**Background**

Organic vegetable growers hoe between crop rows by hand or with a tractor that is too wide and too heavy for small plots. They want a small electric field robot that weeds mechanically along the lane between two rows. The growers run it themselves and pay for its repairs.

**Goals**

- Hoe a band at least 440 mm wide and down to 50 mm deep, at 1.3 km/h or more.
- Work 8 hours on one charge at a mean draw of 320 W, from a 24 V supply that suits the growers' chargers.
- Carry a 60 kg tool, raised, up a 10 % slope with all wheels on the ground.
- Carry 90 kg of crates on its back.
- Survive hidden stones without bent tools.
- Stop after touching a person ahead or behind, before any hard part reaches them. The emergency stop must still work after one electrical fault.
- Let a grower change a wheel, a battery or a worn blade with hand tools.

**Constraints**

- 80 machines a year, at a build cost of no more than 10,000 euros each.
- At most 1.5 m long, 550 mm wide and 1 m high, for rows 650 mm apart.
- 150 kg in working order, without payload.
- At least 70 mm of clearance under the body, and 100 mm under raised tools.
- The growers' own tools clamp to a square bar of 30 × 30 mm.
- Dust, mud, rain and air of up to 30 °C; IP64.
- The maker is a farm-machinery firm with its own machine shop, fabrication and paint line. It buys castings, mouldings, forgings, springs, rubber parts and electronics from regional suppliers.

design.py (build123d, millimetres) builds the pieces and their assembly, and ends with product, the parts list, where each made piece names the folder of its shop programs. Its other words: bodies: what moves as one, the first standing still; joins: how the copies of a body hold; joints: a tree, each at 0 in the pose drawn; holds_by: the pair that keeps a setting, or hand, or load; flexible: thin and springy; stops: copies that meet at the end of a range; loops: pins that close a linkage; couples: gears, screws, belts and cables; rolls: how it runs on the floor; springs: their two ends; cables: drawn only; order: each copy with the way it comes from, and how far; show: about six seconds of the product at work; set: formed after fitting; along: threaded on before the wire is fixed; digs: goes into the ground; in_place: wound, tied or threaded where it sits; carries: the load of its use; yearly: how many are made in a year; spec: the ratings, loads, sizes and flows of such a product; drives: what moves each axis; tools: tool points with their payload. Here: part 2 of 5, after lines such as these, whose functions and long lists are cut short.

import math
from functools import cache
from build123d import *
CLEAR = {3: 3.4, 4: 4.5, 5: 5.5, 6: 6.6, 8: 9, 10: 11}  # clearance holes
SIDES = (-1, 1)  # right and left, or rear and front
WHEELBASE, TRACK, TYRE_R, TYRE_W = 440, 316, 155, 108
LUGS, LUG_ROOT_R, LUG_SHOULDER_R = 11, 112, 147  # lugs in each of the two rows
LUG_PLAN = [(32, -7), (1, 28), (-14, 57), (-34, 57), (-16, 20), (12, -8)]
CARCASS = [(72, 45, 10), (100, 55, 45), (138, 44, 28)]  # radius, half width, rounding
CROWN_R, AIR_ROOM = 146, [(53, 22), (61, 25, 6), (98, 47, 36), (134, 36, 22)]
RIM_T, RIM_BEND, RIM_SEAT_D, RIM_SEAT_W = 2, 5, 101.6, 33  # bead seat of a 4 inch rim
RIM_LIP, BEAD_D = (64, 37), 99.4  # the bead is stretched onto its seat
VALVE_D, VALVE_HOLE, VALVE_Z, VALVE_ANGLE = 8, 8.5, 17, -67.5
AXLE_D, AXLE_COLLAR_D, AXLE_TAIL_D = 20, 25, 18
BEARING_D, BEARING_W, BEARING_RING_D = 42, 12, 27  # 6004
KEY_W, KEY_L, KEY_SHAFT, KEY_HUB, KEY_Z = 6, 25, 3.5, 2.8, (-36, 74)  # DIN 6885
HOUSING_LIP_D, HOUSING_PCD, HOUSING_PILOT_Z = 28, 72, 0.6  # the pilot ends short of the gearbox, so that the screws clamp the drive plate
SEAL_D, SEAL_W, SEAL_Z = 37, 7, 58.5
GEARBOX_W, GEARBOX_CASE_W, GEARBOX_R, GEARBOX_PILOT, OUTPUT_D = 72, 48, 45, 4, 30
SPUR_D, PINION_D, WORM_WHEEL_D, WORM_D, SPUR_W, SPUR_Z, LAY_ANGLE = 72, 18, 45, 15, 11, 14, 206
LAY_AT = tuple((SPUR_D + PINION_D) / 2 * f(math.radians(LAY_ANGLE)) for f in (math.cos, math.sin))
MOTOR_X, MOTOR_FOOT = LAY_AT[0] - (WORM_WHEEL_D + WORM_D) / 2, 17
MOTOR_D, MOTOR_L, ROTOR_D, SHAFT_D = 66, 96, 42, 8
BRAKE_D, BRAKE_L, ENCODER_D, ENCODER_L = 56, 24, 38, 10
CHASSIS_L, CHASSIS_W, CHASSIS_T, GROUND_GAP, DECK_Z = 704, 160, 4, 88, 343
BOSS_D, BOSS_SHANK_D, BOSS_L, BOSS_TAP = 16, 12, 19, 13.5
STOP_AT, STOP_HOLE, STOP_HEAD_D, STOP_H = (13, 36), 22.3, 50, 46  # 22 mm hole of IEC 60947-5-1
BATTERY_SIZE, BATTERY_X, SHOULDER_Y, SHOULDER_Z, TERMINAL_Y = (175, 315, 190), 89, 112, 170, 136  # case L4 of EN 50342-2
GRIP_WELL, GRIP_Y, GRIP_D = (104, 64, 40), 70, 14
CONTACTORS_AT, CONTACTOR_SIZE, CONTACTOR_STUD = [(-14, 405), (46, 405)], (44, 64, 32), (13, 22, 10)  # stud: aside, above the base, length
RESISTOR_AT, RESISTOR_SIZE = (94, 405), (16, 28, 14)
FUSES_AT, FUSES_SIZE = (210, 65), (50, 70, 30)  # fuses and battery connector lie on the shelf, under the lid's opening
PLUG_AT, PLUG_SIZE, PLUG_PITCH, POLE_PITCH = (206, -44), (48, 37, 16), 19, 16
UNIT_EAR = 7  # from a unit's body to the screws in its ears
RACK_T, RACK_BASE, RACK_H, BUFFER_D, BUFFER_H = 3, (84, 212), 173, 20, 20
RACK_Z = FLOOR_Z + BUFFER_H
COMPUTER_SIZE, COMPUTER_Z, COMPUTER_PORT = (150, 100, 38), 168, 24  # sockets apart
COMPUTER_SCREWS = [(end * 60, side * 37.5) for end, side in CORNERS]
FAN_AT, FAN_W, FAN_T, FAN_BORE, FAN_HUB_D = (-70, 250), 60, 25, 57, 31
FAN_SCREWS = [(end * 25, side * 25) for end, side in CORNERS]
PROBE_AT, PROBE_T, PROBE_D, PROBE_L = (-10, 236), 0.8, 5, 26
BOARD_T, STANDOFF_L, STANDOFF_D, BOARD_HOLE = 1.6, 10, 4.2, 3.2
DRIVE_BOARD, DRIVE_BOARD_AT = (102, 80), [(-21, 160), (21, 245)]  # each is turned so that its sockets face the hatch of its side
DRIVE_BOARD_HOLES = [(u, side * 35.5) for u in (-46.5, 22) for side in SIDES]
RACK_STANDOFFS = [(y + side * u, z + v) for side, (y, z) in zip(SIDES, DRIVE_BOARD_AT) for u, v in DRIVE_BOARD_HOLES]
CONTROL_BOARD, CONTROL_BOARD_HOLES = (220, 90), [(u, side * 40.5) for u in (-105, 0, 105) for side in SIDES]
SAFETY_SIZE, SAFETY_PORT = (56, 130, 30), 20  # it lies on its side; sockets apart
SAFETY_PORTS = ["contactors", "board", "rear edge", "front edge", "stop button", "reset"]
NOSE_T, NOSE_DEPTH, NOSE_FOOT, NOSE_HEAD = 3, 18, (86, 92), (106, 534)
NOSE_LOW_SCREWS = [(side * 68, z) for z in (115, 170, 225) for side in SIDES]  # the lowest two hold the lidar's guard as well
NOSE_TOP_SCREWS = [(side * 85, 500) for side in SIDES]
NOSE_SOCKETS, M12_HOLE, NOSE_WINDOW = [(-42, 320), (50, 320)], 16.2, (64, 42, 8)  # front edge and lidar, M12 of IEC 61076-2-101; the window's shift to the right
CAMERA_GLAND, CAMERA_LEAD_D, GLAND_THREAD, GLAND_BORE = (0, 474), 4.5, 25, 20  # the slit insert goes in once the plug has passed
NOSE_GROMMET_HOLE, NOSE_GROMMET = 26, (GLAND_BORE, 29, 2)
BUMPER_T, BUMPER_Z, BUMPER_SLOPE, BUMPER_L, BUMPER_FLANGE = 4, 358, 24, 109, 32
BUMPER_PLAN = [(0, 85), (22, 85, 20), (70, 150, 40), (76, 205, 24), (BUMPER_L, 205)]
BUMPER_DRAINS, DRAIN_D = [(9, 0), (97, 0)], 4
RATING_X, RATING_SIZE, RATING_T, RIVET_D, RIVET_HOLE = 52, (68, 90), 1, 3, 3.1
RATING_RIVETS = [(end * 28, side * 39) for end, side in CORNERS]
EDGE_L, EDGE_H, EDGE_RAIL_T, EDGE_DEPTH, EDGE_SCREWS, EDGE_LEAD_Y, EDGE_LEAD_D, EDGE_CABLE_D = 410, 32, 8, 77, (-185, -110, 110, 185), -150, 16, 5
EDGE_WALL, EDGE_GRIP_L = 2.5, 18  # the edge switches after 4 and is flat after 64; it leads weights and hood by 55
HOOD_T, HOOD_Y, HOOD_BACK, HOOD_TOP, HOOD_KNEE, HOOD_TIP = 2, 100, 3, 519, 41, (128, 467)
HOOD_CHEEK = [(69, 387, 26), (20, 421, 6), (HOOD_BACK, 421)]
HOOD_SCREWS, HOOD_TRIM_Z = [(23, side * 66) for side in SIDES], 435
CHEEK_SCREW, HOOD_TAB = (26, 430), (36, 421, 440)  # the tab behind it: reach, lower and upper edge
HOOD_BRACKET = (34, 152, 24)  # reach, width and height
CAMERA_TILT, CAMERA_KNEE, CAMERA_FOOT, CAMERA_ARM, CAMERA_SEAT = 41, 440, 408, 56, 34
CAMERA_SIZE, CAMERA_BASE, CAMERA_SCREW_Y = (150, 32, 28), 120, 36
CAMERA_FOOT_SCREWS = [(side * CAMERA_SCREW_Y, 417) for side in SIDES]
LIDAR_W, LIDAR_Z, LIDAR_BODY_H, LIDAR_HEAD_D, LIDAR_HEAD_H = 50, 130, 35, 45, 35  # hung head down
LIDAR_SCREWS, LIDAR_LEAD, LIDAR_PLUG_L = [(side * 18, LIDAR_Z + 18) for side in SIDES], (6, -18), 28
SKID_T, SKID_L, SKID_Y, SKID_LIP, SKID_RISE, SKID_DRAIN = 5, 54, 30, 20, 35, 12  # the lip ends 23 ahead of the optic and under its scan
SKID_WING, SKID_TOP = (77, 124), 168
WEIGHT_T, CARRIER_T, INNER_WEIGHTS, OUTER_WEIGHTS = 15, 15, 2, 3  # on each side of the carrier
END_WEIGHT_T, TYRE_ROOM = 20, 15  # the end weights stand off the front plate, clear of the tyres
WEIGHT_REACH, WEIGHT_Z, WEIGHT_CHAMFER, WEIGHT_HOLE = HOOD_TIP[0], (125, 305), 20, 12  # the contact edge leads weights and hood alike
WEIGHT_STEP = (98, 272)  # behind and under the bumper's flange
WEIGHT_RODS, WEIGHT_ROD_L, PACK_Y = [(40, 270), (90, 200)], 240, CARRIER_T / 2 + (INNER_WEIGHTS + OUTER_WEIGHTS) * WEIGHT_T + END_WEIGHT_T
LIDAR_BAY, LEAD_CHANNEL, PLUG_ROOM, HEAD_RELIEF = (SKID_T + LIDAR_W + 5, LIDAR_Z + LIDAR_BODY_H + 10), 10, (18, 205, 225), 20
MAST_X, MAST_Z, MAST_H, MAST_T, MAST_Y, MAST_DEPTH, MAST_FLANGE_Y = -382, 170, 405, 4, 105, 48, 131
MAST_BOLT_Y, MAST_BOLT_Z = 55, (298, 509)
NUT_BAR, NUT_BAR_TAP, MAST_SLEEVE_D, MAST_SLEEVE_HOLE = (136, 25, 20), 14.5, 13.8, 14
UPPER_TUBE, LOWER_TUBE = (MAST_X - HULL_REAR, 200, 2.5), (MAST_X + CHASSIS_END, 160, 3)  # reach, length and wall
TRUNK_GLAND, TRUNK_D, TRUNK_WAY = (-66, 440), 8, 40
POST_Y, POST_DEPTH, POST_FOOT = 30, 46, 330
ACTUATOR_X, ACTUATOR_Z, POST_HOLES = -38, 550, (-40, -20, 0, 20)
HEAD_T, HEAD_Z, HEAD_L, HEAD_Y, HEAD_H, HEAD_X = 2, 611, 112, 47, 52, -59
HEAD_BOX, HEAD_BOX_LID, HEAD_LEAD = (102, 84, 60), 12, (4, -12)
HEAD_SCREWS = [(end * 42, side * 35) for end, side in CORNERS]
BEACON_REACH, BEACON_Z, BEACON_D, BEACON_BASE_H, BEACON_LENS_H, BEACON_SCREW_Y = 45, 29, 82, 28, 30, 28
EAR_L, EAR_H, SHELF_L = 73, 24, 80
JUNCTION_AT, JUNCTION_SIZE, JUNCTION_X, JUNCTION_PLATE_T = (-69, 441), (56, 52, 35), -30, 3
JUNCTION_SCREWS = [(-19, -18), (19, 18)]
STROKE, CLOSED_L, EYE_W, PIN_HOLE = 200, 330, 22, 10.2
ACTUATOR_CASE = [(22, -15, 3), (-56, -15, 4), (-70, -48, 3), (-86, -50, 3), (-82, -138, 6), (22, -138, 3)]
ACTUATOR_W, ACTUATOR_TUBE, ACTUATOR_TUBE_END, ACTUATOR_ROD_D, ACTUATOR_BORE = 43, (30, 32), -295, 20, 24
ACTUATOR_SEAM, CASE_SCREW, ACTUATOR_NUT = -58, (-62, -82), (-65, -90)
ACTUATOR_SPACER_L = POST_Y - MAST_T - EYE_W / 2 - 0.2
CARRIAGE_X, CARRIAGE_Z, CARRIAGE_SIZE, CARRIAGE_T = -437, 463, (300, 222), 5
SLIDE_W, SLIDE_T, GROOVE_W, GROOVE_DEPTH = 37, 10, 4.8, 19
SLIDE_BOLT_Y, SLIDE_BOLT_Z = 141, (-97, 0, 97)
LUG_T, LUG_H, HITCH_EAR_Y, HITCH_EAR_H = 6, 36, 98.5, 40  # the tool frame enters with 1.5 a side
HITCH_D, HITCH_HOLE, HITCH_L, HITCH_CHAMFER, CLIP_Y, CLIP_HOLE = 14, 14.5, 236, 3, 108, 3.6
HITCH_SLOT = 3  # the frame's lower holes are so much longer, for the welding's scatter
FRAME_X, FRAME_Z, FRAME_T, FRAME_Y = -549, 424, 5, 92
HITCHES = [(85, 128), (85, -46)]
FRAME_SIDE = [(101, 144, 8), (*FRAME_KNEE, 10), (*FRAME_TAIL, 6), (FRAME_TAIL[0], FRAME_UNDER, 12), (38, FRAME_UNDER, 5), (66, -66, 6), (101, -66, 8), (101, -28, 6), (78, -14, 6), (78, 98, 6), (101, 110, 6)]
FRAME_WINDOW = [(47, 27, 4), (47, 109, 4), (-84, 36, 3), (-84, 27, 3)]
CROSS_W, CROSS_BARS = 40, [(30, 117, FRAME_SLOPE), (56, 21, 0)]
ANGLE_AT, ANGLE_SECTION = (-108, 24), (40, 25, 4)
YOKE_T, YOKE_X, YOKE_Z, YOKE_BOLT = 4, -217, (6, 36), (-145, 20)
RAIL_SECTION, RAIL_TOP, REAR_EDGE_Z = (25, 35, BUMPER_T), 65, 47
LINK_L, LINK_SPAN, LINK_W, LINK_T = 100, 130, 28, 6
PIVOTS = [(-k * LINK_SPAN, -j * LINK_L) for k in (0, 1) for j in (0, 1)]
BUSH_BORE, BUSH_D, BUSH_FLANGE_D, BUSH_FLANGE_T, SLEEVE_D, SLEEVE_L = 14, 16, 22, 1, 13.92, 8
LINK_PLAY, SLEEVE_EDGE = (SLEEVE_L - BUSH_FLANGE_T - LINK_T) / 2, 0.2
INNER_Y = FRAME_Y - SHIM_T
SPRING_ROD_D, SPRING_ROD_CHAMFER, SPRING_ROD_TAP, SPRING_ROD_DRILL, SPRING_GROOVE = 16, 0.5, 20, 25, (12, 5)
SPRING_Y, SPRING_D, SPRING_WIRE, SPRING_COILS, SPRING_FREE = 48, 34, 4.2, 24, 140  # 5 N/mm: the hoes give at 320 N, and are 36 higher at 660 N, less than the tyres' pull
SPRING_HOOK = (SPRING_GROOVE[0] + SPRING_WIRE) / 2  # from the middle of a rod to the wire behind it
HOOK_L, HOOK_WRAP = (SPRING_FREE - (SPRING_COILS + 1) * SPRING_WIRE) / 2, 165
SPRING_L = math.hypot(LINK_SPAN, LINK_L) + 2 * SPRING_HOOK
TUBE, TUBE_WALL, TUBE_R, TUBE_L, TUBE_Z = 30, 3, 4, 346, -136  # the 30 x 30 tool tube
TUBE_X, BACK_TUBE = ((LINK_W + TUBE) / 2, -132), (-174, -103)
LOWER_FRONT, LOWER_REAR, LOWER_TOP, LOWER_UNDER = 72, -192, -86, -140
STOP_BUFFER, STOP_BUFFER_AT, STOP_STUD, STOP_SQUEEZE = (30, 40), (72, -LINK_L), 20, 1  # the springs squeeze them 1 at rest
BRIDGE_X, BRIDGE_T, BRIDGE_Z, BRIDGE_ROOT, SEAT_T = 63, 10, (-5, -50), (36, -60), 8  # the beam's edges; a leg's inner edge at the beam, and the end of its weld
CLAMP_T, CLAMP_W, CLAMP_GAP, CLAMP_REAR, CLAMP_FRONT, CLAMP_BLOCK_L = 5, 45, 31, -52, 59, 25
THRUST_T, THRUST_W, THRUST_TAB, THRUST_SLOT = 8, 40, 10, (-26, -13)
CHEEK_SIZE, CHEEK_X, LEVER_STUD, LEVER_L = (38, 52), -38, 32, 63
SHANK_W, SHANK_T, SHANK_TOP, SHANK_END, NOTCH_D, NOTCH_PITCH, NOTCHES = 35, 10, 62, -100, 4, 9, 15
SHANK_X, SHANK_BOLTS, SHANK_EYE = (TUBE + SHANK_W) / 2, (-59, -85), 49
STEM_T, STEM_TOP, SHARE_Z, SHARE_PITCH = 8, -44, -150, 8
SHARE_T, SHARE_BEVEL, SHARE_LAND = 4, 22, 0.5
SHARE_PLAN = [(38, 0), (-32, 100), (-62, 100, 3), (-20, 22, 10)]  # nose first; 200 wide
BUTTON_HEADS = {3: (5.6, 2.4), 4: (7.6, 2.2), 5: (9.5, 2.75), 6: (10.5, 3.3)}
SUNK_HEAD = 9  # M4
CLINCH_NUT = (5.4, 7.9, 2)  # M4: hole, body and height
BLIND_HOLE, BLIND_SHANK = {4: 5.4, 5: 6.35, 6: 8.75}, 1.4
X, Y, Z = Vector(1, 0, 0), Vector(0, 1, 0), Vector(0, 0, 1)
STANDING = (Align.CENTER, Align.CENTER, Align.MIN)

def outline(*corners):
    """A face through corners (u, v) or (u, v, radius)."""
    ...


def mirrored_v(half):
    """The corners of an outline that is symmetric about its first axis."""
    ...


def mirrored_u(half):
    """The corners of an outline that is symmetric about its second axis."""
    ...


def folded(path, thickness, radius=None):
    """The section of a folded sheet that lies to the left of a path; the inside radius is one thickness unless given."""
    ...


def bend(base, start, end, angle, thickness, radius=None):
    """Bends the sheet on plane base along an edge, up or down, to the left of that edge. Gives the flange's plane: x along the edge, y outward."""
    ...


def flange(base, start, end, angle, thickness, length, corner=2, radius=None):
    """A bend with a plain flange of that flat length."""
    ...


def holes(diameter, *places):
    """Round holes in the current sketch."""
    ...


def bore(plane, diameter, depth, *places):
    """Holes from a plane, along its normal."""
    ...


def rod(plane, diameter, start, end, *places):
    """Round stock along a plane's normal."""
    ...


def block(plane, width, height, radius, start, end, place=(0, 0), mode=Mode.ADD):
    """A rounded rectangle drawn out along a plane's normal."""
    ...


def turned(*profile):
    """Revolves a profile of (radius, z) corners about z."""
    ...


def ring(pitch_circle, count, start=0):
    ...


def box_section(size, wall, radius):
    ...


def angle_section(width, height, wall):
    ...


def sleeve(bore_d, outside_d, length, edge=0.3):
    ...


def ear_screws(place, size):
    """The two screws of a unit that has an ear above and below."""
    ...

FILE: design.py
def make_rack_wall():
    """Carries the computer and the heat probe on one face, and on the other the drive boards and the fan that stirs the chassis' air against its walls."""
    half, foot = RACK_BASE[1] / 2, RACK_Z + RACK_T
    with BuildPart() as wall:
        with BuildSketch():
            add(outline(*mirrored_u([(half, foot), (half, foot + RACK_H, 4)])))
            holes(STANDOFF_D, *RACK_STANDOFFS)
            holes(CLEAR[4], *[(u, COMPUTER_Z + v) for u, v in COMPUTER_SCREWS])
            holes(CLINCH_NUT[0], PROBE_AT)
            holes(FAN_BORE, FAN_AT)
            with Locations(FAN_AT):
                holes(CLINCH_NUT[0], *FAN_SCREWS)
        extrude(amount=RACK_T / 2, both=True)
    return wall.part


def bare_board(size, fixings):
    with BuildPart() as board:
        with BuildSketch():
            Rectangle(*size)
            holes(BOARD_HOLE, *fixings)
        extrude(amount=BOARD_T)
    return board.part


def make_drive_board():
    """Two full bridges: the front and the rear motor of one side."""
    return bare_board(DRIVE_BOARD, DRIVE_BOARD_HOLES)


def make_control_board():
    """Converters, controller, lift bridge, switched outputs and sensor inputs."""
    return bare_board(CONTROL_BOARD, CONTROL_BOARD_HOLES)


# ---------------------------------------------------------------- nose

def make_front_plate():
    """A shallow tray, open to the rear, that carries bumper, camera and weights."""
    base, depth = Plane.YZ.offset(-NOSE_T), NOSE_DEPTH - 2 * NOSE_T
    (foot_y, foot_z), (head_y, head_z) = NOSE_FOOT, NOSE_HEAD
    with BuildPart() as plate:
        with BuildSketch(base):
            add(outline(*mirrored_u([NOSE_FOOT, NOSE_HEAD])))
            holes(CLEAR[6], *NOSE_LOW_SCREWS, *NOSE_TOP_SCREWS)
            holes(NOSE_GROMMET_HOLE, CAMERA_GLAND)
            with Locations(*[(y - NOSE_WINDOW[2], z) for y, z in NOSE_SOCKETS]):
                RectangleRounded(*NOSE_WINDOW[:2], 12, mode=Mode.SUBTRACT)
            holes(BLIND_HOLE[5], *CAMERA_FOOT_SCREWS)
        extrude(amount=NOSE_T)
        flange(base, (-foot_y, foot_z), (-head_y, head_z), -90, NOSE_T, depth)
        flange(base, NOSE_HEAD, NOSE_FOOT, -90, NOSE_T, depth)
        flange(base, (NOSE_T - head_y, head_z), (head_y - NOSE_T, head_z), -90, NOSE_T, depth)
    return plate.part


def make_nose_spacer():
    return sleeve(CLEAR[6], BOSS_D, NOSE_DEPTH - NOSE_T)


def bumper_face():
    """The front face of the bumper's flange, at the middle of the contact edge."""
    slope = Plane((0, 0, BUMPER_Z), x_dir=X.rotate(Axis.Y, BUMPER_SLOPE), z_dir=Z.rotate(Axis.Y, BUMPER_SLOPE))
    centre = slope.from_local_coords((BUMPER_L, 0, -BUMPER_T))
    return slope, Plane(centre + X * 2 * BUMPER_T - Z * BUMPER_FLANGE / 2, x_dir=Y, z_dir=X)


def make_bumper():
    (slope, face), half = bumper_face(), BUMPER_PLAN[-1][1]
    with BuildPart() as bumper:
        with BuildSketch(slope):
            add(outline(*mirrored_v(BUMPER_PLAN)))
            holes(DRAIN_D, *BUMPER_DRAINS)
            with Locations((RATING_X, 0)):
                holes(RIVET_HOLE, *RATING_RIVETS)
        extrude(amount=BUMPER_T)
        flange(slope, (BUMPER_L, half), (BUMPER_L, -half), BUMPER_SLOPE - 90, BUMPER_T, BUMPER_FLANGE, 5)
        bore(face.offset(-BUMPER_T), CLEAR[5], BUMPER_T, *[(y, 0) for y in EDGE_SCREWS])
        bore(face.offset(-BUMPER_T), EDGE_LEAD_D, BUMPER_T, (EDGE_LEAD_Y, 0))
    return bumper.part


def make_rating_plate():
    with BuildPart() as plate:
        with BuildSketch():
            RectangleRounded(*RATING_SIZE, 4)
            holes(RIVET_HOLE, *RATING_RIVETS)
        extrude(amount=RATING_T)
    return plate.part


def hood_roof():
    """The outer face of the hood's slope, from its knee."""
    fall = Vector(HOOD_TIP[0] - HOOD_KNEE, 0, HOOD_TIP[1] - HOOD_TOP)
    return Plane((HOOD_KNEE, 0, HOOD_TOP), x_dir=fall, z_dir=fall.cross(Y))


def make_hood():
    """Shades the camera: a sloping roof with a flat top and two cheeks folded from it."""
    slope, half = hood_roof().x_dir.get_angle(X), HOOD_Y - 2 * HOOD_T
    setback = 2 * HOOD_T * math.tan(math.radians(slope / 2))
    roof = Plane(Location(hood_roof()) * Pos(setback, 0, -HOOD_T))
    length = math.dist((HOOD_KNEE, HOOD_TOP), HOOD_TIP) - setback
    with BuildPart() as hood:
        with BuildSketch(roof):
            Rectangle(length, 2 * half, align=(Align.MIN, Align.CENTER))
        extrude(amount=HOOD_T)
        top, reach = bend(roof, (0, -half), (0, half), -slope, HOOD_T), HOOD_KNEE - setback - HOOD_BACK
        with BuildSketch(top), Locations((half, 0)):
            add(outline(*mirrored_u([(half, 0), (half, 2), (HOOD_Y, 6), (HOOD_Y, reach)])))
        extrude(amount=HOOD_T)
        root, end = ((point.X, point.Z) for point in (roof.from_local_coords((u, 0, -HOOD_T)) for u in (0, length)))
        under = HOOD_TOP - HOOD_T - 0.5
        cheek = outline(root, end, *HOOD_CHEEK, (HOOD_BACK, under), (root[0] - 3, under))
        bend(roof, (0, half), (length, half), -90, HOOD_T)
        bend(roof, (length, -half), (0, -half), -90, HOOD_T)
        for side in SIDES:
            extrude(Plane.XZ.offset(side * HOOD_Y) * cheek, HOOD_T, dir=Y * side)
        bore(Plane.XY.offset(under), CLEAR[5], 2 * HOOD_T, *HOOD_SCREWS)
        bore(Plane.XZ.offset(-HOOD_Y), CLEAR[5], 2 * HOOD_Y, CHEEK_SCREW)
    return hood.part


def make_hood_trim():
    outer, inner, top = HOOD_Y + 3, HOOD_Y - 6, HOOD_TOP + 3
    with BuildPart() as trim:
        with BuildSketch():
            add(outline(*mirrored_u([(inner, HOOD_TOP - HOOD_T - 1, 2), (inner, HOOD_TRIM_Z), (outer, HOOD_TRIM_Z), (outer, top, 6)])))
        extrude(amount=HOOD_BACK)
    return trim.part


def make_hood_bracket():
    (reach, width, height), top = HOOD_BRACKET, HOOD_TOP - HOOD_T
    with BuildPart() as bracket:
        extrude(Plane.XZ * folded([(reach, top), (0, top), (0, top - height)], NOSE_T), width / 2, both=True)
        bore(Plane.XY.offset(top - NOSE_T), BLIND_HOLE[5], NOSE_T, *HOOD_SCREWS)
    return bracket.part


def make_hood_tab():
    """Takes the screw in the hood's cheek, and passes under the end of the trim."""
    reach, low, high = HOOD_TAB
    with BuildPart() as tab:
        with BuildSketch():
            add(outline((0, low), (reach, low, 4), (reach, high, 4), (3 * HOOD_BACK, high, 3), (2 * HOOD_BACK, HOOD_TRIM_Z - 1, 2), (0, HOOD_TRIM_Z - 1)))
            holes(BLIND_HOLE[5], CHEEK_SCREW)
        extrude(amount=NOSE_T / 2, both=True)
    return tab.part


def camera_seat():
    """The face that the camera is screwed to; its normal is the line of sight."""
    up, sight = Z.rotate(Axis.Y, CAMERA_TILT), X.rotate(Axis.Y, CAMERA_TILT)
    return Plane(Vector(0, 0, CAMERA_KNEE) + up * CAMERA_SEAT + sight * NOSE_T, x_dir=Y, z_dir=sight)


def make_camera_bracket():
    tip, back = Vector(0, 0, CAMERA_KNEE) + Z.rotate(Axis.Y, CAMERA_TILT) * CAMERA_ARM, camera_seat().offset(-NOSE_T)
    with BuildPart() as bracket:
        extrude(Plane.XZ * folded([(tip.X, tip.Z), (0, CAMERA_KNEE), (0, CAMERA_FOOT)], NOSE_T), CAMERA_SCREW_Y + 12, both=True)
        bore(Plane.YZ, CLEAR[5], NOSE_T, *CAMERA_FOOT_SCREWS)
        bore(back, CLEAR[4], NOSE_T, *[(side * CAMERA_SCREW_Y, 0) for side in SIDES])
        bore(back, GLAND_BORE, NOSE_T)
    return bracket.part


def make_lidar_guard():
    """A skid, level with the belly, that rides over what would strike the optic. Its back carries the lidar, and two screws from the front take both off."""
    sole, heel, (half, shoulder) = Plane.XY.offset(GROUND_GAP), 2 * SKID_T, SKID_WING
    foot = GROUND_GAP + heel
    with BuildPart() as guard:
        with BuildSketch(sole):
            add(outline(*mirrored_v([(heel, half), (heel + SKID_T, half, 5), (SKID_L - SKID_T, SKID_Y, 5), (SKID_L, SKID_Y)])))
            holes(SKID_DRAIN, (SKID_T + LIDAR_W / 2, 0))
        extrude(amount=SKID_T)
        flange(sole, (SKID_L, SKID_Y), (SKID_L, -SKID_Y), SKID_RISE, SKID_T, SKID_LIP, 8)
        back = bend(sole, (heel, -half), (heel, half), 90, SKID_T)
        with BuildSketch(back), Locations((half, -foot)):
            add(outline(*mirrored_u([(half, foot), (half, shoulder, 5), (SKID_Y, shoulder, 4), (SKID_Y, SKID_TOP, 5)])))
        extrude(amount=SKID_T)
        bore(Plane.YZ, CLEAR[6], SKID_T, *NOSE_LOW_SCREWS[:2])
        with Locations(*on(across(0, *LIDAR_SCREWS), flip=True)):
            CounterSinkHole(CLEAR[4] / 2, SUNK_HEAD / 2, SKID_T, 90)
    return guard.part


def weight_plate(thickness, *back, reliefs=()):
    """An upright plate of the pack under the bumper; its back is given from the top down."""
    (low, high), (step_x, step_z) = WEIGHT_Z, WEIGHT_STEP
    with BuildPart() as plate:
        with BuildSketch():
            add(outline(*back, (WEIGHT_REACH - WEIGHT_CHAMFER, low, 12), (WEIGHT_REACH, low + WEIGHT_CHAMFER, 12), (WEIGHT_REACH, step_z, 6), (step_x, step_z, 6), (step_x, high, 6)))
            holes(WEIGHT_HOLE, *WEIGHT_RODS)
            for place in reliefs:
                holes(HEAD_RELIEF, place)
        extrude(amount=thickness / 2, both=True)
    return plate.part


def over_lidar(back):
    """The lower corners of a plate that leaves the lidar's bay free."""
    low, (reach, roof) = WEIGHT_Z[0], LIDAR_BAY
    return (back, roof), (reach, roof, 4), (reach, low, 4)


def make_weight_carrier():
    """Welded to the front plate; the weights are bolted to both its faces."""
    return weight_plate(CARRIER_T, (0, WEIGHT_Z[1]), *over_lidar(0))


def make_inner_weight():
    """Leaves a channel behind it for the lidar's plug and lead."""
    depth, top, runout = PLUG_ROOM
    return weight_plate(WEIGHT_T, (LEAD_CHANNEL, WEIGHT_Z[1], 6), (LEAD_CHANNEL, runout), (depth, top), *over_lidar(depth))


def make_outer_weight():
    low, high = WEIGHT_Z
    return weight_plate(WEIGHT_T, (0, high), (0, low), reliefs=[(0, z) for _, z in NOSE_LOW_SCREWS[2::2]])


def make_end_weight():
    low, high = WEIGHT_Z
    return weight_plate(END_WEIGHT_T, (TYRE_ROOM, high, 6), (TYRE_ROOM, low, 12))


# ---------------------------------------------------------------- mast and carriage

def make_mast():
    """A hat section; its two flanges are the carriage's rails."""
    web = Plane.YZ.offset(-MAST_T)
    with BuildPart() as mast:
        path = mirrored_v([(-MAST_DEPTH, -MAST_FLANGE_Y), (-MAST_DEPTH, -MAST_Y), (0, -MAST_Y)])
        extrude(folded(path, MAST_T), MAST_H, dir=Z)
        bore(web, CLEAR[8], MAST_T, *[(side * MAST_BOLT_Y, z - MAST_Z) for z in MAST_BOLT_Z for side in SIDES])
        bore(web, TRUNK_WAY, MAST_T, (TRUNK_GLAND[0], TRUNK_GLAND[1] - MAST_Z))
    return mast.part


def mast_tube(reach, length, wall):
    with BuildPart() as tube:
        extrude(Plane.XZ * box_section(-reach, wall, wall + 1), length / 2, both=True)
        bore(Plane.YZ.offset(reach), MAST_SLEEVE_HOLE, -2 * reach, *[(side * MAST_BOLT_Y, 0) for side in SIDES])
    return tube.part


def make_upper_mast_tube():
    return mast_tube(*UPPER_TUBE)


def make_lower_mast_tube():
    return mast_tube(*LOWER_TUBE)


def make_upper_mast_sleeve():
    """Takes the bolt's clamp through the tube."""
    return sleeve(CLEAR[8], MAST_SLEEVE_D, -UPPER_TUBE[0])


def make_lower_mast_sleeve():
    return sleeve(CLEAR[8], MAST_SLEEVE_D, -LOWER_TUBE[0])


def make_post():
    """A channel with four heights for the actuator; the head sits on its end."""
    web, half, depth = Plane.YZ.offset(-2 * MAST_T), POST_Y - 2 * MAST_T, POST_DEPTH - 2 * MAST_T
    with BuildPart() as post:
        with BuildSketch(web):
            add(outline(*mirrored_u([(half, POST_FOOT), (half, HEAD_Z)])))
        extrude(amount=MAST_T)
        flange(web, (-half, POST_FOOT), (-half, HEAD_Z), -90, MAST_T, depth, 3)
        flange(web, (half, HEAD_Z), (half, POST_FOOT), -90, MAST_T, depth, 3)
        bore(Plane.XZ.offset(-POST_Y), PIN_HOLE + 0.3, 2 * POST_Y, *[(ACTUATOR_X, ACTUATOR_Z + z) for z in POST_HOLES])
    return post.part


def make_head_tray():
    half = HEAD_Y - 2 * HEAD_T
    with BuildPart() as tray:
        with BuildSketch():
            Rectangle(HEAD_L, 2 * half)
            holes(CLEAR[4], *HEAD_SCREWS)
            holes(14, HEAD_LEAD)
        extrude(amount=HEAD_T)
        for side in SIDES:
            flange(Plane.XY, (-side * HEAD_L / 2, side * half), (side * HEAD_L / 2, side * half), 90, HEAD_T, HEAD_H - 2 * HEAD_T, 8)
    return tray.part


def make_beacon_bracket():
    """The head's rear wall, with an ear folded back on each side of the beacon."""
    wall, half, low, high = Plane.YZ.offset(-HEAD_T), HEAD_Y - 2 * HEAD_T, BEACON_Z, BEACON_Z + EAR_H
    with BuildPart() as bracket:
        with BuildSketch(wall):
            Rectangle(2 * half, high, align=(Align.CENTER, Align.MIN))
        extrude(amount=HEAD_T)
        flange(wall, (-half, low), (-half, high), -90, HEAD_T, EAR_L - 2 * HEAD_T, 9)
        flange(wall, (half, high), (half, low), -90, HEAD_T, EAR_L - 2 * HEAD_T, 9)
    return bracket.part


def make_beacon_shelf():
    front, half = BEACON_REACH - HEAD_T, HEAD_Y - 2 * HEAD_T
    with BuildPart() as shelf:
        with BuildSketch():
            add(outline(*mirrored_v([(front, half), (front - SHELF_L, half, 30)])))
            holes(CLEAR[5], *[(0, side * BEACON_SCREW_Y) for side in SIDES])
            holes(12, (0, 0))
        extrude(amount=-HEAD_T)
    return shelf.part

def make_junction_plate():
    (width, height, _), root = JUNCTION_SIZE, -POST_Y - JUNCTION_AT[0]
    with BuildPart() as plate:
        with BuildSketch():
            add(outline(*mirrored_v([(root, height / 2), (-width / 2, height / 2, 6)])))
            holes(CLEAR[4], *JUNCTION_SCREWS)
            holes(22, (0, 0))
        extrude(amount=-JUNCTION_PLATE_T)
    return plate.part


def make_actuator_spacer():
    return sleeve(PIN_HOLE, BOSS_D, ACTUATOR_SPACER_L)


def make_carriage_plate():
    with BuildPart() as plate:
        with BuildSketch():
            RectangleRounded(*CARRIAGE_SIZE, 5)
            holes(CLEAR[6], *[(side * SLIDE_BOLT_Y, z) for side in SIDES for z in SLIDE_BOLT_Z])
        extrude(amount=-CARRIAGE_T)
    return plate.part


def slide_strip(thickness):
    """The outline that slide and keeper share; the bolts lie on the y axis and the mast toward -x."""
    with BuildSketch() as strip:
        with Locations((CARRIAGE_SIZE[0] / 2 - SLIDE_W / 2 - SLIDE_BOLT_Y, 0)):
            RectangleRounded(SLIDE_W, CARRIAGE_SIZE[1], 5)
        holes(CLEAR[6], *[(0, z) for z in SLIDE_BOLT_Z])
    extrude(strip.sketch, thickness / 2, both=True)


def make_slide():
    """A plastic bar whose groove runs on the mast's flange."""
    with BuildPart() as slide:
        slide_strip(SLIDE_T)
        with Locations((CARRIAGE_SIZE[0] / 2 - SLIDE_W - SLIDE_BOLT_Y, 0)):
            Box(2 * GROOVE_DEPTH, CARRIAGE_SIZE[1], GROOVE_W, mode=Mode.SUBTRACT)
    return slide.part


def make_keeper():
    with BuildPart() as keeper:
        slide_strip(CARRIAGE_T)
    return keeper.part


def eye_plate(reach, height, beyond, hole):
    """A lug about its hole, with its root at x = reach."""
    with BuildPart() as lug:
        with BuildSketch():
            add(outline(*mirrored_v([(reach, height / 2), (-beyond, height / 2, 10)])))
            holes(hole, (0, 0))
        extrude(amount=LUG_T / 2, both=True)
    return lug.part


def make_hitch_ear():
    return eye_plate(CARRIAGE_X - CARRIAGE_T - FRAME_X - HITCHES[0][0], HITCH_EAR_H, 17, HITCH_HOLE)


def make_actuator_lug():
    return eye_plate(MAST_X + ACTUATOR_X - CARRIAGE_X, LUG_H, 15, PIN_HOLE + 0.3)


def make_hitch_pin():
    with BuildPart() as pin:
        Cylinder(HITCH_D / 2, HITCH_L)
        chamfer(pin.edges().filter_by(GeomType.CIRCLE), HITCH_CHAMFER)
        bore(Plane.YZ.offset(-HITCH_D), CLIP_HOLE, 2 * HITCH_D, *[(0, side * CLIP_Y) for side in SIDES])
    return pin.part


# ---------------------------------------------------------------- tool frame

def make_frame_side():
    with BuildPart() as side:
        with BuildSketch():
            add(outline(*FRAME_SIDE))
            add(outline(*FRAME_WINDOW), mode=Mode.SUBTRACT)
            holes(HITCH_HOLE, HITCHES[0])
            with Locations(HITCHES[1]):
                SlotCenterToCenter(HITCH_SLOT, HITCH_HOLE, rotation=90, mode=Mode.SUBTRACT)
            holes(PIN_HOLE, PIVOTS[0], PIVOTS[2])
            holes(CLEAR[8], YOKE_BOLT)
        extrude(amount=FRAME_T / 2, both=True)
    return side.part


def make_cross_bar():
    with BuildPart() as bar:
        Box(CROSS_W, 2 * FRAME_Y, FRAME_T)
    return bar.part


def make_cross_angle():
    with BuildPart() as angle:
        extrude(angle_section(*ANGLE_SECTION), FRAME_Y, both=True)
    return angle.part


def make_yoke():
    """Holds the rear bar out behind the hoes."""
    (low, high), half, web = YOKE_Z, INNER_Y - 2 * YOKE_T, Plane.YZ.offset(YOKE_X)
    root, pivot = YOKE_X + 2 * YOKE_T, PIVOTS[2][0]
    with BuildPart() as yoke:
        with BuildSketch(web):
            add(outline(*mirrored_u([(half, low), (half, RAIL_TOP - RAIL_SECTION[2] - 4, 4)])))
        extrude(amount=YOKE_T)
        bend(web, (-half, low), (-half, high), 90, YOKE_T)
        bend(web, (half, high), (half, low), 90, YOKE_T)
        with BuildSketch(*[Plane.XZ.offset(y) for y in (-INNER_Y, INNER_Y - YOKE_T)]):
            add(outline((root, low), (pivot - 32, low, 10), (pivot - 12, -15, 8), (pivot + 15, -15, 10), (pivot + 15, high, 6), (root, high)))
            holes(PIN_HOLE, PIVOTS[2])
            holes(CLEAR[8], YOKE_BOLT)
        extrude(amount=YOKE_T)
    return yoke.part


def make_rear_rail():
    with BuildPart() as rail:
        extrude(angle_section(*RAIL_SECTION), EDGE_L / 2, both=True)
        bore(Plane.YZ, CLEAR[5], RAIL_SECTION[2], *[(RAIL_TOP - REAR_EDGE_Z, y) for y in EDGE_SCREWS])
        bore(Plane.YZ, EDGE_LEAD_D, RAIL_SECTION[2], (RAIL_TOP - REAR_EDGE_Z, EDGE_LEAD_Y))
    return rail.part


def make_link():
    with BuildPart() as bar:
        with BuildSketch():
            with Locations((0, -LINK_L / 2)):
                SlotCenterToCenter(LINK_L, LINK_W, rotation=90)
            holes(BUSH_D, (0, 0), (0, -LINK_L))
        extrude(amount=LINK_T / 2, both=True)
    return bar.part


def make_buffer_bridge():
    """Welded between the frame's sides at the lower hitch pin; its two legs hold the buffers down in front of the tool bar."""
    (y, z), (top, under), (root_y, weld_z), r = STOP_BUFFER_AT, BRIDGE_Z, BRIDGE_ROOT, STOP_BUFFER[0] / 2
    with BuildPart() as bridge:
        with BuildSketch():
            add(outline(*mirrored_u([(FRAME_Y, top), (FRAME_Y, weld_z), (y + r, LOWER_TOP + 6, 10), (y + r, z - r, 12), (y - r, z - r, 12), (root_y, under, 12)])))
            holes(8, *[(side * y, z) for side in SIDES])
        extrude(amount=BRIDGE_T)
    return bridge.part


def make_buffer_seat():
    """Welded into the corner between the front tool tube and a lower side; its round shoulder passes the spring."""
    (y, z), r, foot = STOP_BUFFER_AT, STOP_BUFFER[0] / 2, TUBE_Z + TUBE / 2
    with BuildPart() as seat:
        with BuildSketch():
            add(outline((FRAME_Y, foot), (FRAME_Y, z + r, 6), (y - r, z + r, r), (y - r, foot)))
        extrude(amount=SEAT_T / 2, both=True)
    return seat.part


def make_pivot_sleeve():
    """Clamped by the pivot bolt; the link's bush turns on it."""
    return sleeve(PIN_HOLE, SLEEVE_D, SLEEVE_L, SLEEVE_EDGE)


def make_spring_rod():
    """Spans a pair of pivots and takes their bolts; the springs' hooks lie in its grooves."""
    root, width = SPRING_GROOVE
    with BuildPart() as bar:
        Cylinder(SPRING_ROD_D / 2, 2 * INNER_Y)
        chamfer(bar.edges().filter_by(GeomType.CIRCLE), SPRING_ROD_CHAMFER)
        with BuildSketch(Plane.XZ), Locations(*[(root / 2, side * SPRING_Y) for side in SIDES]):
            Rectangle(SPRING_ROD_D, width, align=(Align.MIN, Align.CENTER))
        revolve(axis=Axis.Z, mode=Mode.SUBTRACT)
        for side in SIDES:
            end = Plane((0, 0, side * INNER_Y), z_dir=Z * -side)
            bore(end, 10, SPRING_ROD_TAP)
            bore(end, 8.5, SPRING_ROD_DRILL)
    return bar.part


def make_spring():
    """The hooks are open, so that a spring puller sets it on the rods once the pivots are bolted."""
    coil, r = (SPRING_D - SPRING_WIRE) / 2, SPRING_HOOK + 0.4
    with BuildPart() as spring:
        with BuildLine(Plane.XZ) as hook:
            CenterArc((0, r), r, 0, -HOOK_WRAP)
            Spline((r, r), (coil, HOOK_L), tangents=((0, 1), (0, 1)))
            Line((coil, HOOK_L), (coil, HOOK_L + SPRING_WIRE))
        with BuildSketch(Plane((coil, 0, HOOK_L + SPRING_WIRE))):
            Circle(SPRING_WIRE / 2 - 0.05)
        sweep(path=hook.line)
        split(bisect_by=Plane.XY)
        mirror(about=Plane.XY.offset(SPRING_L / 2))
        with BuildSketch(Plane.XY.offset(HOOK_L)):
            Circle(SPRING_D / 2)
            Circle(SPRING_D / 2 - SPRING_WIRE, mode=Mode.SUBTRACT)
        extrude(amount=SPRING_L - 2 * HOOK_L)
    return spring.part


def make_lower_side():
    with BuildPart() as side:
        with BuildSketch():
            add(outline((LOWER_FRONT, LOWER_TOP, 5), (LOWER_REAR, LOWER_TOP, 6), (LOWER_REAR, BACK_TUBE[1] - 18, 6), (TUBE_X[1] - 26, LOWER_UNDER, 6), (LOWER_FRONT, LOWER_UNDER, 5)))
            with Locations(*[(x, TUBE_Z - 0.2) for x in TUBE_X]):
                RectangleRounded(TUBE + 0.4, TUBE + 0.4, 2.5, mode=Mode.SUBTRACT)
            holes(PIN_HOLE, PIVOTS[1], PIVOTS[3])
        extrude(amount=FRAME_T / 2, both=True)
    return side.part


def square_tube(length):
    with BuildPart() as tube:
        extrude(Plane.XZ * box_section(TUBE, TUBE_WALL, TUBE_R), length / 2, both=True)
    return tube.part


def make_tool_tube():
    return square_tube(TUBE_L)


def make_back_tube():
    return square_tube(2 * FRAME_Y)


# ---------------------------------------------------------------- hoes

def make_clamp_plate():
    """The shank passes its slot; the lever draws the slot's end back against the shank."""
    with BuildPart() as plate:
        with BuildSketch():
            add(outline(*mirrored_v([(CLAMP_FRONT, CLAMP_W / 4, 4), (SHANK_X, CLAMP_W / 2, 10), (CLAMP_REAR, CLAMP_W / 2)])))
            with Locations((SHANK_X + SHANK_W / 2, 0)):
                Rectangle(SHANK_W + 3, SHANK_T + 0.6, align=(Align.MAX, Align.CENTER), mode=Mode.SUBTRACT)
            with Locations((sum(THRUST_SLOT) / 2, 0)):
                Rectangle(THRUST_SLOT[1] - THRUST_SLOT[0], THRUST_TAB + 0.8, mode=Mode.SUBTRACT)
        extrude(amount=CLAMP_T / 2, both=True)
    return plate.part


def make_thrust_pad():
    """Spreads the lever's push to the tube's corners; its tabs keep it in the clamp plates."""
    with BuildPart() as pad:
        with BuildSketch():
            RectangleRounded(THRUST_W, CLAMP_GAP - 1, 2)
            RectangleRounded(THRUST_TAB, CLAMP_GAP + 2 * CLAMP_T, 1)
        extrude(amount=THRUST_T)
    return pad.part


def make_clamp_block():
    with BuildPart() as nut:
        Box(CLAMP_BLOCK_L, CLAMP_W, CLAMP_GAP, align=(Align.MIN, Align.CENTER, Align.CENTER))
        bore(Plane.YZ, 8, CLAMP_BLOCK_L)
    return nut.part


def make_clamp_cheek():
    with BuildPart() as cheek:
        with BuildSketch():
            RectangleRounded(*CHEEK_SIZE, 12)
        extrude(amount=CLAMP_T / 2, both=True)
    return cheek.part


def make_shank():
    """The notches count the depth setting."""
    with BuildPart() as shank:
        with BuildSketch():
            add(outline(*mirrored_u([(SHANK_W / 2, SHANK_TOP, 5), (SHANK_W / 2, SHANK_END, 3)])))
            holes(NOTCH_D, *[(side * SHANK_W / 2, (5.5 - k) * NOTCH_PITCH) for side in SIDES for k in range(NOTCHES)])
            holes(CLEAR[10], *[(0, z) for z in (*SHANK_BOLTS, SHANK_EYE)])
        extrude(amount=SHANK_T / 2, both=True)
    return shank.part


def make_share_stem():
    half, drop = SHANK_W / 2, SHANK_W / 2 * math.tan(math.radians(SHARE_PITCH))
    with BuildPart() as stem:
        with BuildSketch():
            add(outline((half, STEM_TOP, 5), (-half, STEM_TOP, 5), (-half, SHARE_Z + drop), (half, SHARE_Z - drop)))
            holes(CLEAR[10], *[(0, z) for z in SHANK_BOLTS])
        extrude(amount=STEM_T)
    return stem.part


def make_share():
    """A swept blade; both leading edges are bevelled from above."""
    nose, tip = (Vector(corner[:2]) for corner in SHARE_PLAN[:2])
    with BuildPart() as share:
        with BuildSketch():
            add(outline(*mirrored_v(SHARE_PLAN)))
        extrude(amount=SHARE_T)
        for side in SIDES:
            inward = Z.cross(Vector(tip.X, side * tip.Y) - nose).normalized() * side
            split(bisect_by=Plane(nose + Z * SHARE_LAND, z_dir=Z - inward * math.tan(math.radians(SHARE_BEVEL))), keep=Keep.BOTTOM)
    return share.part


# ---------------------------------------------------------------- bought units

def make_tyre():
    """A carcass with two staggered rows of slanted lugs."""
    with BuildPart() as tyre:
        for k in range(2 * LUGS):
            root = Plane((0, LUG_ROOT_R, 0), x_dir=X, z_dir=Y).location
            plan = outline(*[(u, v * SIDES[k % 2]) for u, v in LUG_PLAN[::SIDES[k % 2]]])
            extrude(Rot(0, 0, 7 + k * 180 / LUGS) * root * plan, TYRE_R - LUG_ROOT_R + 1, taper=3)
        with BuildSketch(Plane.XZ):
            with BuildLine():
                tread = ThreePointArc((LUG_SHOULDER_R, -TYRE_W / 2), (TYRE_R, 0), (LUG_SHOULDER_R, TYRE_W / 2))
                Polyline(tread @ 1, (LUG_ROOT_R + 2, TYRE_W / 2 - 6), (LUG_ROOT_R + 2, 6 - TYRE_W / 2), tread @ 0)
            make_face()
        revolve(axis=Axis.Z, mode=Mode.INTERSECT)
        turned(*mirrored_v([(BEAD_D / 2, RIM_SEAT_W, RIM_BEND), RIM_LIP, *CARCASS, (CROWN_R, 0, 110)]))
        revolve(Plane.XZ * outline(*mirrored_v(AIR_ROOM)), Axis.Z, mode=Mode.SUBTRACT)
    return tyre.part


def make_valve():
    with BuildPart() as valve:
        with BuildLine(Plane.XZ) as stem:
            FilletPolyline((0, 0), (0, 11), (22, 17), radius=6)
        with BuildSketch():
            Circle(VALVE_D / 2)
        sweep(path=stem.line)
    return valve.part


def gear_room(play):
    """The room of the turning parts in the gearbox."""
    rod(Plane.XY, SPUR_D + play, SPUR_Z - (SPUR_W + play) / 2, SPUR_Z + (SPUR_W + play) / 2)
    rod(Plane.XY, PINION_D + play, SPUR_Z - (SPUR_W + play) / 2, SPUR_Z + (SPUR_W + play) / 2, LAY_AT)
    rod(Plane.XY, WORM_WHEEL_D + play, -(SPUR_W + play) / 2, (SPUR_W + play) / 2, LAY_AT)


def motor_axis():
    """The motor's foot on the gearbox; the normal is the worm's axis."""
    return Plane((MOTOR_X, MOTOR_FOOT, 0), x_dir=X, z_dir=Y)


def make_gearbox_housing():
    """Alike on both faces, so that one gearmotor serves all four corners."""
    half, case, worm = GEARBOX_W / 2, GEARBOX_CASE_W / 2, motor_axis()
    low = LAY_AT[1] - MOTOR_FOOT - 26
    with BuildPart() as gears:
        gear_room(1)
    with BuildPart() as housing:
        rod(Plane.XY, 2 * GEARBOX_R, -half, half)
        rod(Plane.XY, WORM_WHEEL_D + 10, -case, case, LAY_AT)
        rod(Plane.XY, BEARING_D - 0.05, -half - GEARBOX_PILOT, half + GEARBOX_PILOT)
        rod(worm, 40, low, 0)
        rod(worm, MOTOR_D, -6, 0)
        add(gears.part, mode=Mode.SUBTRACT)
        bore(worm, MOTOR_D + 1, MOTOR_L)
        bore(Plane.XY.offset(-GEARBOX_W), OUTPUT_D, 2 * GEARBOX_W)
        bore(Plane.XY.offset(3 - case), 12, 2 * case - 6, LAY_AT)
        bore(worm.offset(low + 3), 10, -low)
        bore(worm.offset(low + 12), WORM_D + 1, 28)
        bore(worm.offset(-16), 22, 16)
        for side in SIDES:
            bore(Plane((0, 0, side * half), x_dir=X, z_dir=Z * -side), 8, 14, *ring(HOUSING_PCD, 4, 45))
    return housing.part


def make_gearbox_output():
    reach = GEARBOX_W / 2 + GEARBOX_PILOT - 2
    with BuildPart() as output:
        rod(Plane.XY, OUTPUT_D - 0.06, -reach, reach)
        rod(Plane.XY, SPUR_D - 0.2, SPUR_Z - SPUR_W / 2, SPUR_Z + SPUR_W / 2)
        bore(Plane.XY.offset(-reach), AXLE_TAIL_D, 2 * reach)
        Box(KEY_W, AXLE_TAIL_D / 2 + KEY_HUB, 2 * reach, align=(Align.CENTER, Align.MIN, Align.CENTER), mode=Mode.SUBTRACT)
    return output.part


def make_gearbox_layshaft():
    """The bronze worm wheel and the pinion on one shaft."""
    reach = GEARBOX_CASE_W / 2 - 3.2
    with BuildPart() as shaft:
        rod(Plane.XY, 11.94, -reach, reach)
        rod(Plane.XY, PINION_D - 0.2, SPUR_Z - SPUR_W / 2, SPUR_Z + SPUR_W / 2)
        rod(Plane.XY, WORM_WHEEL_D - 0.2, -SPUR_W / 2, SPUR_W / 2)
    return shaft.part


def make_gearbox_worm():
    mesh = LAY_AT[1] - MOTOR_FOOT
    with BuildPart() as worm:
        rod(Plane.XY, 9.94, mesh - 22.8, -14)
        rod(Plane.XY, WORM_D - 0.2, mesh - 13.5, mesh + 13.5)
        rod(Plane.XY, 20, -15, -2)  # rubber coupling
        bore(Plane.XY.offset(-10), SHAFT_D, 8)
    return worm.part


def make_motor_stator():
    """Steel can with two ferrite magnets and the brush end."""
    with BuildPart() as stator:
        rod(Plane.XY, MOTOR_D, 0, MOTOR_L)
        chamfer(stator.edges().group_by(Axis.Z)[-1], 2)
        bore(Plane.XY.offset(8), MOTOR_D - 6, MOTOR_L - 16)
        rod(Plane.XY, MOTOR_D - 6, 14, 66)
        with Locations((0, 0, 40)):
            Box(12, MOTOR_D - 8, 52, mode=Mode.SUBTRACT)
        bore(Plane.XY.offset(8), ROTOR_D + 1, MOTOR_L - 16)
        bore(Plane.XY, SHAFT_D + 0.06, MOTOR_L)
    return stator.part


def make_motor_rotor():
    """Shaft, armature, commutator and brake disc."""
    with BuildPart() as rotor:
        rod(Plane.XY, SHAFT_D, -10, MOTOR_L + BRAKE_L + 4)
        rod(Plane.XY, 14, 8.2, MOTOR_L - 8.2)
        rod(Plane.XY, ROTOR_D, 13, 67)
        rod(Plane.XY, 22, 71, 85)
        rod(Plane.XY, BRAKE_D - 12, MOTOR_L + 2.2, MOTOR_L + 5.8)
    return rotor.part


def make_motor_brake():
    with BuildPart() as brake:
        rod(Plane.XY, BRAKE_D, 0, BRAKE_L)
        chamfer(brake.edges().group_by(Axis.Z)[-1], 1)
        bore(Plane.XY.offset(2), BRAKE_D - 10, 4)
        bore(Plane.XY, SHAFT_D + 2, BRAKE_L)
    return brake.part


def make_motor_encoder():
    with BuildPart() as encoder:
        rod(Plane.XY, ENCODER_D, 0, ENCODER_L)
        fillet(encoder.edges().group_by(Axis.Z)[-1], 2)
        bore(Plane.XY, SHAFT_D + 6, 6)
    return encoder.part


def make_bearing_inner():
    return sleeve(AXLE_D, BEARING_RING_D, BEARING_W)


def make_bearing_outer():
    return sleeve(BEARING_RING_D + 0.2, BEARING_D, BEARING_W)


def make_shaft_seal():
    r, big, w = AXLE_COLLAR_D / 2, (SEAL_D + 0.25) / 2, SEAL_W  # its rubber case is oversize
    with BuildPart() as seal:
        turned((r, 0.3), (r + 1.5, 0), (big - 0.4, 0), (big, 0.7), (big, w - 0.7), (big - 0.4, w), (big - 1.6, w), (big - 1.6, 2), (r + 2.2, 2), (r + 2.4, w - 0.4), (r + 1.6, w - 0.4), (r, 5), (r + 1.3, 1.6), (r, 0.7))
    return seal.part


def make_key():
    with BuildPart() as key:
        with BuildSketch():
            SlotOverall(KEY_L, KEY_W)
        extrude(amount=KEY_W)
        chamfer(key.edges().group_by(Axis.Z)[0] + key.edges().group_by(Axis.Z)[-1], 0.3)
    return key.part


def make_actuator_housing():
    """Motor, planetary gear, limit switches and counter in one black case, with the upper eye."""
    with BuildPart() as housing:
        with BuildSketch(Plane.XZ):
            add(outline(*ACTUATOR_CASE))
        extrude(amount=ACTUATOR_W / 2, both=True)
        rear = ACTUATOR_CASE[3][0]
        for side in SIDES:
            split(bisect_by=Plane((rear + 12, side * ACTUATOR_W / 2, 0), z_dir=(-1, side * 1.2, 0)), keep=Keep.BOTTOM)
        cover = section(housing.part, Plane.XY.offset(ACTUATOR_SEAM), mode=Mode.PRIVATE)
        extrude(cover - offset(cover, -0.6, kind=Kind.INTERSECTION, mode=Mode.PRIVATE), 0.5, both=True, mode=Mode.SUBTRACT)  # the seam under the gear cover
        block(Plane.XZ, 24, 30, 11, -EYE_W / 2, EYE_W / 2, (0, -3))
        block(Plane.XZ, 24, 12, 1, -EYE_W / 2, EYE_W / 2, (0, -11))
        bore(Plane.XZ.offset(-EYE_W), PIN_HOLE, 2 * EYE_W)
        bore(Plane.XY.offset(ACTUATOR_TUBE_END), ACTUATOR_BORE, ACTUATOR_NUT[0] - ACTUATOR_TUBE_END)
        bore(Plane.XZ.offset(-ACTUATOR_W / 2), BUTTON_HEADS[3][0] + 1, BUTTON_HEADS[3][1], CASE_SCREW)
        bore(Plane.XZ.offset(-ACTUATOR_W / 2), 3, 10, CASE_SCREW)
    return housing.part


def make_actuator_tube():
    with BuildPart() as tube:
        block(Plane.XY, *ACTUATOR_TUBE, 7, ACTUATOR_TUBE_END, ACTUATOR_CASE[-1][1])
        bore(Plane.XY.offset(ACTUATOR_NUT[1] - STROKE), ACTUATOR_BORE, STROKE)
        bore(Plane.XY.offset(ACTUATOR_TUBE_END), ACTUATOR_ROD_D + 0.1, STROKE)
    return tube.part


def make_actuator_rod():
    with BuildPart() as ram:
        rod(Plane.XY, ACTUATOR_ROD_D, -CLOSED_L - 13, ACTUATOR_NUT[0])
        rod(Plane.XY, ACTUATOR_BORE - 0.2, ACTUATOR_NUT[1], ACTUATOR_NUT[0])
        bore(Plane.XY.offset(20 - CLOSED_L), 14, CLOSED_L)
        bore(Plane.XZ.offset(-EYE_W), PIN_HOLE, 2 * EYE_W, (0, -CLOSED_L))
    return ram.part


def make_battery():
    """A case with a shoulder at each end for its M8 terminal, and two handles sunk in its top."""
    length, width, height = BATTERY_SIZE
    with BuildPart() as battery:
        block(Plane.XY, length, width, 8, 0, SHOULDER_Z - 2)
        block(Plane.XY, length, 2 * SHOULDER_Y, 8, 0, height)
        for side in SIDES:
            block(Plane.XY, *GRIP_WELL[:2], 10, height - GRIP_WELL[2], height, (0, side * GRIP_Y), Mode.SUBTRACT)
            rod(Plane.YZ, GRIP_D, -GRIP_WELL[0] / 2, GRIP_WELL[0] / 2, (side * GRIP_Y, height - GRIP_D / 2 - 1))
        rod(Plane.XY, 20, 0, SHOULDER_Z, *[(0, side * TERMINAL_Y) for side in SIDES])
        bore(Plane.XY.offset(SHOULDER_Z - 14), 8, 14, *[(0, side * TERMINAL_Y) for side in SIDES])
    return battery.part


def make_cable_lug():
    with BuildPart() as lug:
        block(Plane.XY, 26, 16, 7, 0, 2, (5, 0))
        rod(Plane.YZ, 9, 15, 32, (0, 4.5))
        bore(Plane.XY, 8.4, 2)
    return lug.part


def eared_unit(size):
    width, height, depth = size
    block(Plane.XY, width, height, 3, 0, depth)
    block(Plane.XY, 16, height + 4 * UNIT_EAR, 4, 0, 3)
    bore(Plane.XY, CLEAR[4], 3, *ear_screws((0, 0), size))


def make_contactor():
    aside, above, length = CONTACTOR_STUD
    with BuildPart() as contactor:
        eared_unit(CONTACTOR_SIZE)
        rod(Plane((0, 0, above), x_dir=X, z_dir=Y), 6, 0, CONTACTOR_SIZE[1] / 2 + length, *[(side * aside, 0) for side in SIDES])
    return contactor.part


def make_precharge_resistor():
    with BuildPart() as resistor:
        eared_unit(RESISTOR_SIZE)
    return resistor.part


def make_safety_controller():
    """A flat case with a row of keyed sockets along one side."""
    height, _, depth = SAFETY_SIZE
    with BuildPart() as controller:
        eared_unit(SAFETY_SIZE)
        with Locations((height / 2, 0, depth / 2)), GridLocations(0, SAFETY_PORT, 1, len(SAFETY_PORTS)):
            Box(6, 16, 12)
    return controller.part


def make_fuse_block():
    with BuildPart() as fuses:
        eared_unit((*FUSES_SIZE[:2], FUSES_SIZE[2] - 8))
        for k in range(-2, 3):
            block(Plane.XY, 20, 6, 1, 0, FUSES_SIZE[2], (0, k * 12))
    return fuses.part


def make_battery_socket():
    length, width, depth = PLUG_SIZE
    with BuildPart() as socket:
        block(Plane.XY, length, width, 2, 0, depth)
        block(Plane.YZ, width - 6, depth - 6, 1, -length / 2, -length / 2 + 14, (0, depth / 2), Mode.SUBTRACT)
        bore(Plane.XY, CLEAR[4], depth, *[(0, end * PLUG_PITCH / 2) for end in SIDES])
    return socket.part


def make_battery_plug():
    length, width, depth = PLUG_SIZE
    with BuildPart() as plug:
        block(Plane.YZ, width, depth - 2, 2, 14 - length, 0, (0, depth / 2))
        block(Plane.YZ, width - 6, depth - 6, 1, 0, 14, (0, depth / 2))
    return plug.part


def make_computer():
    """A fanless case with cooling ribs and its sockets at one end."""
    width, height, depth = COMPUTER_SIZE
    with BuildPart() as computer:
        block(Plane.XY, width, height, 4, 0, depth - 8)
        with Locations((0, 0, depth - 4)), GridLocations(12, 0, 12, 1):
            Box(3, height - 8, 8)
        with Locations((width / 2, 0, depth / 2 - 4)), GridLocations(0, COMPUTER_PORT, 1, 3):
            Box(6, 16, 14)
        bore(Plane.XY, 4, 8, *COMPUTER_SCREWS)
    return computer.part


def make_fan_frame():
    """Its corners are closed, so that screws through both flanges may clamp it."""
    with BuildPart() as frame:
        block(Plane.XY, FAN_W, FAN_W, 4, 0, FAN_T)
        bore(Plane.XY, FAN_BORE, FAN_T)
        bore(Plane.XY, 4.3, FAN_T, *FAN_SCREWS)
        rod(Plane.XY, FAN_HUB_D, 0, 3)
        with PolarLocations(0, 3, 45):
            Box(FAN_W / 2, 3, 3, align=(Align.MIN, Align.CENTER, Align.MIN))
        rod(Plane.XY, 8, 0, 12)
    return frame.part


def make_fan_rotor():
    with BuildPart() as rotor:
        with Locations((0, 0, FAN_T / 2 + 1.5)), PolarLocations(FAN_BORE / 4 + 5, 7):
            Box(FAN_BORE / 2 - 12, 1.2, 16, rotation=(35, 0, 0))
        rod(Plane.XY, FAN_HUB_D, 4, FAN_T - 1)
        bore(Plane.XY, 8.1, 12)
    return rotor.part


def make_rubber_buffer():
    with BuildPart() as buffer:
        turned((0, 0), (BUFFER_D / 2, 0), (BUFFER_D / 2, 2), (BUFFER_D / 2 - 1, BUFFER_H / 2), (BUFFER_D / 2, BUFFER_H - 2), (BUFFER_D / 2, BUFFER_H), (0, BUFFER_H))
        bore(Plane.XY, 6, 8)
        bore(Plane.XY.offset(BUFFER_H - 8), 6, 8)
    return buffer.part


def make_break_back_buffer():
    """Drawn at its free length."""
    diameter, length = STOP_BUFFER
    with BuildPart() as buffer:
        rod(Plane.XY, diameter, 0, length)
        fillet(buffer.edges().group_by(Axis.Z)[-1], 2)
        shank(8, STOP_STUD)
    return buffer.part


def make_heat_probe():
    """A thermometer potted in a ring lug."""
    with BuildPart() as probe:
        block(Plane.XY, 8, 16, 3, 0, PROBE_T, (0, 4))
        rod(Plane.XZ, PROBE_D, -PROBE_L, -9, (0, PROBE_D / 2))
        bore(Plane.XY, 4.3, PROBE_T)
    return probe.part


def make_camera():
    with BuildPart() as camera:
        block(Plane.XY, *CAMERA_SIZE[:2], 10, 0, CAMERA_SIZE[2])
        rod(Plane.XY, 20, 0, CAMERA_SIZE[2] + 6, *[(side * CAMERA_BASE / 2, 0) for side in SIDES])
        bore(Plane.XY.offset(CAMERA_SIZE[2] + 3), 14, 3, *[(side * CAMERA_BASE / 2, 0) for side in SIDES])
        bore(Plane.XY, 4, 8, *[(side * CAMERA_SCREW_Y, 0) for side in SIDES])
    return camera.part


def make_lidar_body():
    with BuildPart() as body:
        block(Plane.XY, LIDAR_W, LIDAR_W, 5, 0, LIDAR_BODY_H, (LIDAR_W / 2, 0))
        rod(Plane.XY, 8, 0, LIDAR_BODY_H + 6, LIDAR_LEAD)
        bore(Plane.YZ, 4, 8, *[(y, z - LIDAR_Z) for y, z in LIDAR_SCREWS])
    return body.part


def make_lidar_plug():
    with BuildPart() as plug:
        turned((4, 0), (5, 0), (5, 18), (3.5, LIDAR_PLUG_L), (0, LIDAR_PLUG_L), (0, 5), (4, 5))
    return plug.part


def make_lidar_head():
    with BuildPart() as head:
        turned((0, 0), (0, -LIDAR_HEAD_H), (LIDAR_HEAD_D / 2 - 5, -LIDAR_HEAD_H, 4), (LIDAR_HEAD_D / 2, 0))
    return head.part


def make_edge_rail():
    with BuildPart() as rail:
        Box(EDGE_L, EDGE_H, EDGE_RAIL_T, align=STANDING)
        bore(Plane.XY, 5, EDGE_RAIL_T - 1, *[(y, 0) for y in EDGE_SCREWS])
    return rail.part


def make_edge_grip():
    """The moulded cord grip behind the rail."""
    lead, r = EDGE_CABLE_D / 2, EDGE_LEAD_D / 2 - 0.5
    with BuildPart() as grip:
        turned((lead, 0), (lead, -EDGE_GRIP_L), (lead + 1.5, -EDGE_GRIP_L), (r, 5 - EDGE_GRIP_L, 3), (r, 0))
    return grip.part


def make_edge_rubber():
    half = EDGE_H / 2
    with BuildPart() as rubber:
        with BuildSketch(Plane.YZ):
            add(outline(*mirrored_u([(half, EDGE_RAIL_T), (half, EDGE_DEPTH, half - 1)])))
            add(outline(*mirrored_u([(half - EDGE_WALL, EDGE_RAIL_T + EDGE_WALL, 2), (half - EDGE_WALL, EDGE_DEPTH - EDGE_WALL, half - EDGE_WALL - 1)])), mode=Mode.SUBTRACT)
        extrude(amount=EDGE_L / 2 - 2, both=True)
        with BuildSketch(*[Plane.YZ.offset(y) for y in (-EDGE_L / 2, EDGE_L / 2 - 2)]):
            add(outline(*mirrored_u([(half, EDGE_RAIL_T), (half, EDGE_DEPTH, half - 1)])))
        extrude(amount=2)
    return rubber.part


def make_stop_body():
    with BuildPart() as body:
        rod(Plane.XY, 29.5, 0, 10)
        chamfer(body.edges().group_by(Axis.Z)[-1], 1.5)
        rod(Plane.XY, 22, -16, 0)
        block(Plane.XY, 14, 16, 2, -48, -16)  # two normally closed contacts
        bore(Plane.XY.offset(-6), 16.1, 16)
    return body.part

def make_stop_head():
    r = STOP_HEAD_D / 2
    with BuildPart() as head:
        turned((0, 0), (8, 0), (8, 16), (14, 16), (14, STOP_H - 16), (r, STOP_H - 14, 2), (r, STOP_H - 3, 7), (0, STOP_H))
    return head.part


def panel_nut(thread, across, height):
    with BuildPart() as nut:
        with BuildSketch():
            RegularPolygon(across / 2, 6, major_radius=False)
            holes(thread, (0, 0))
        extrude(amount=height)
    return nut.part
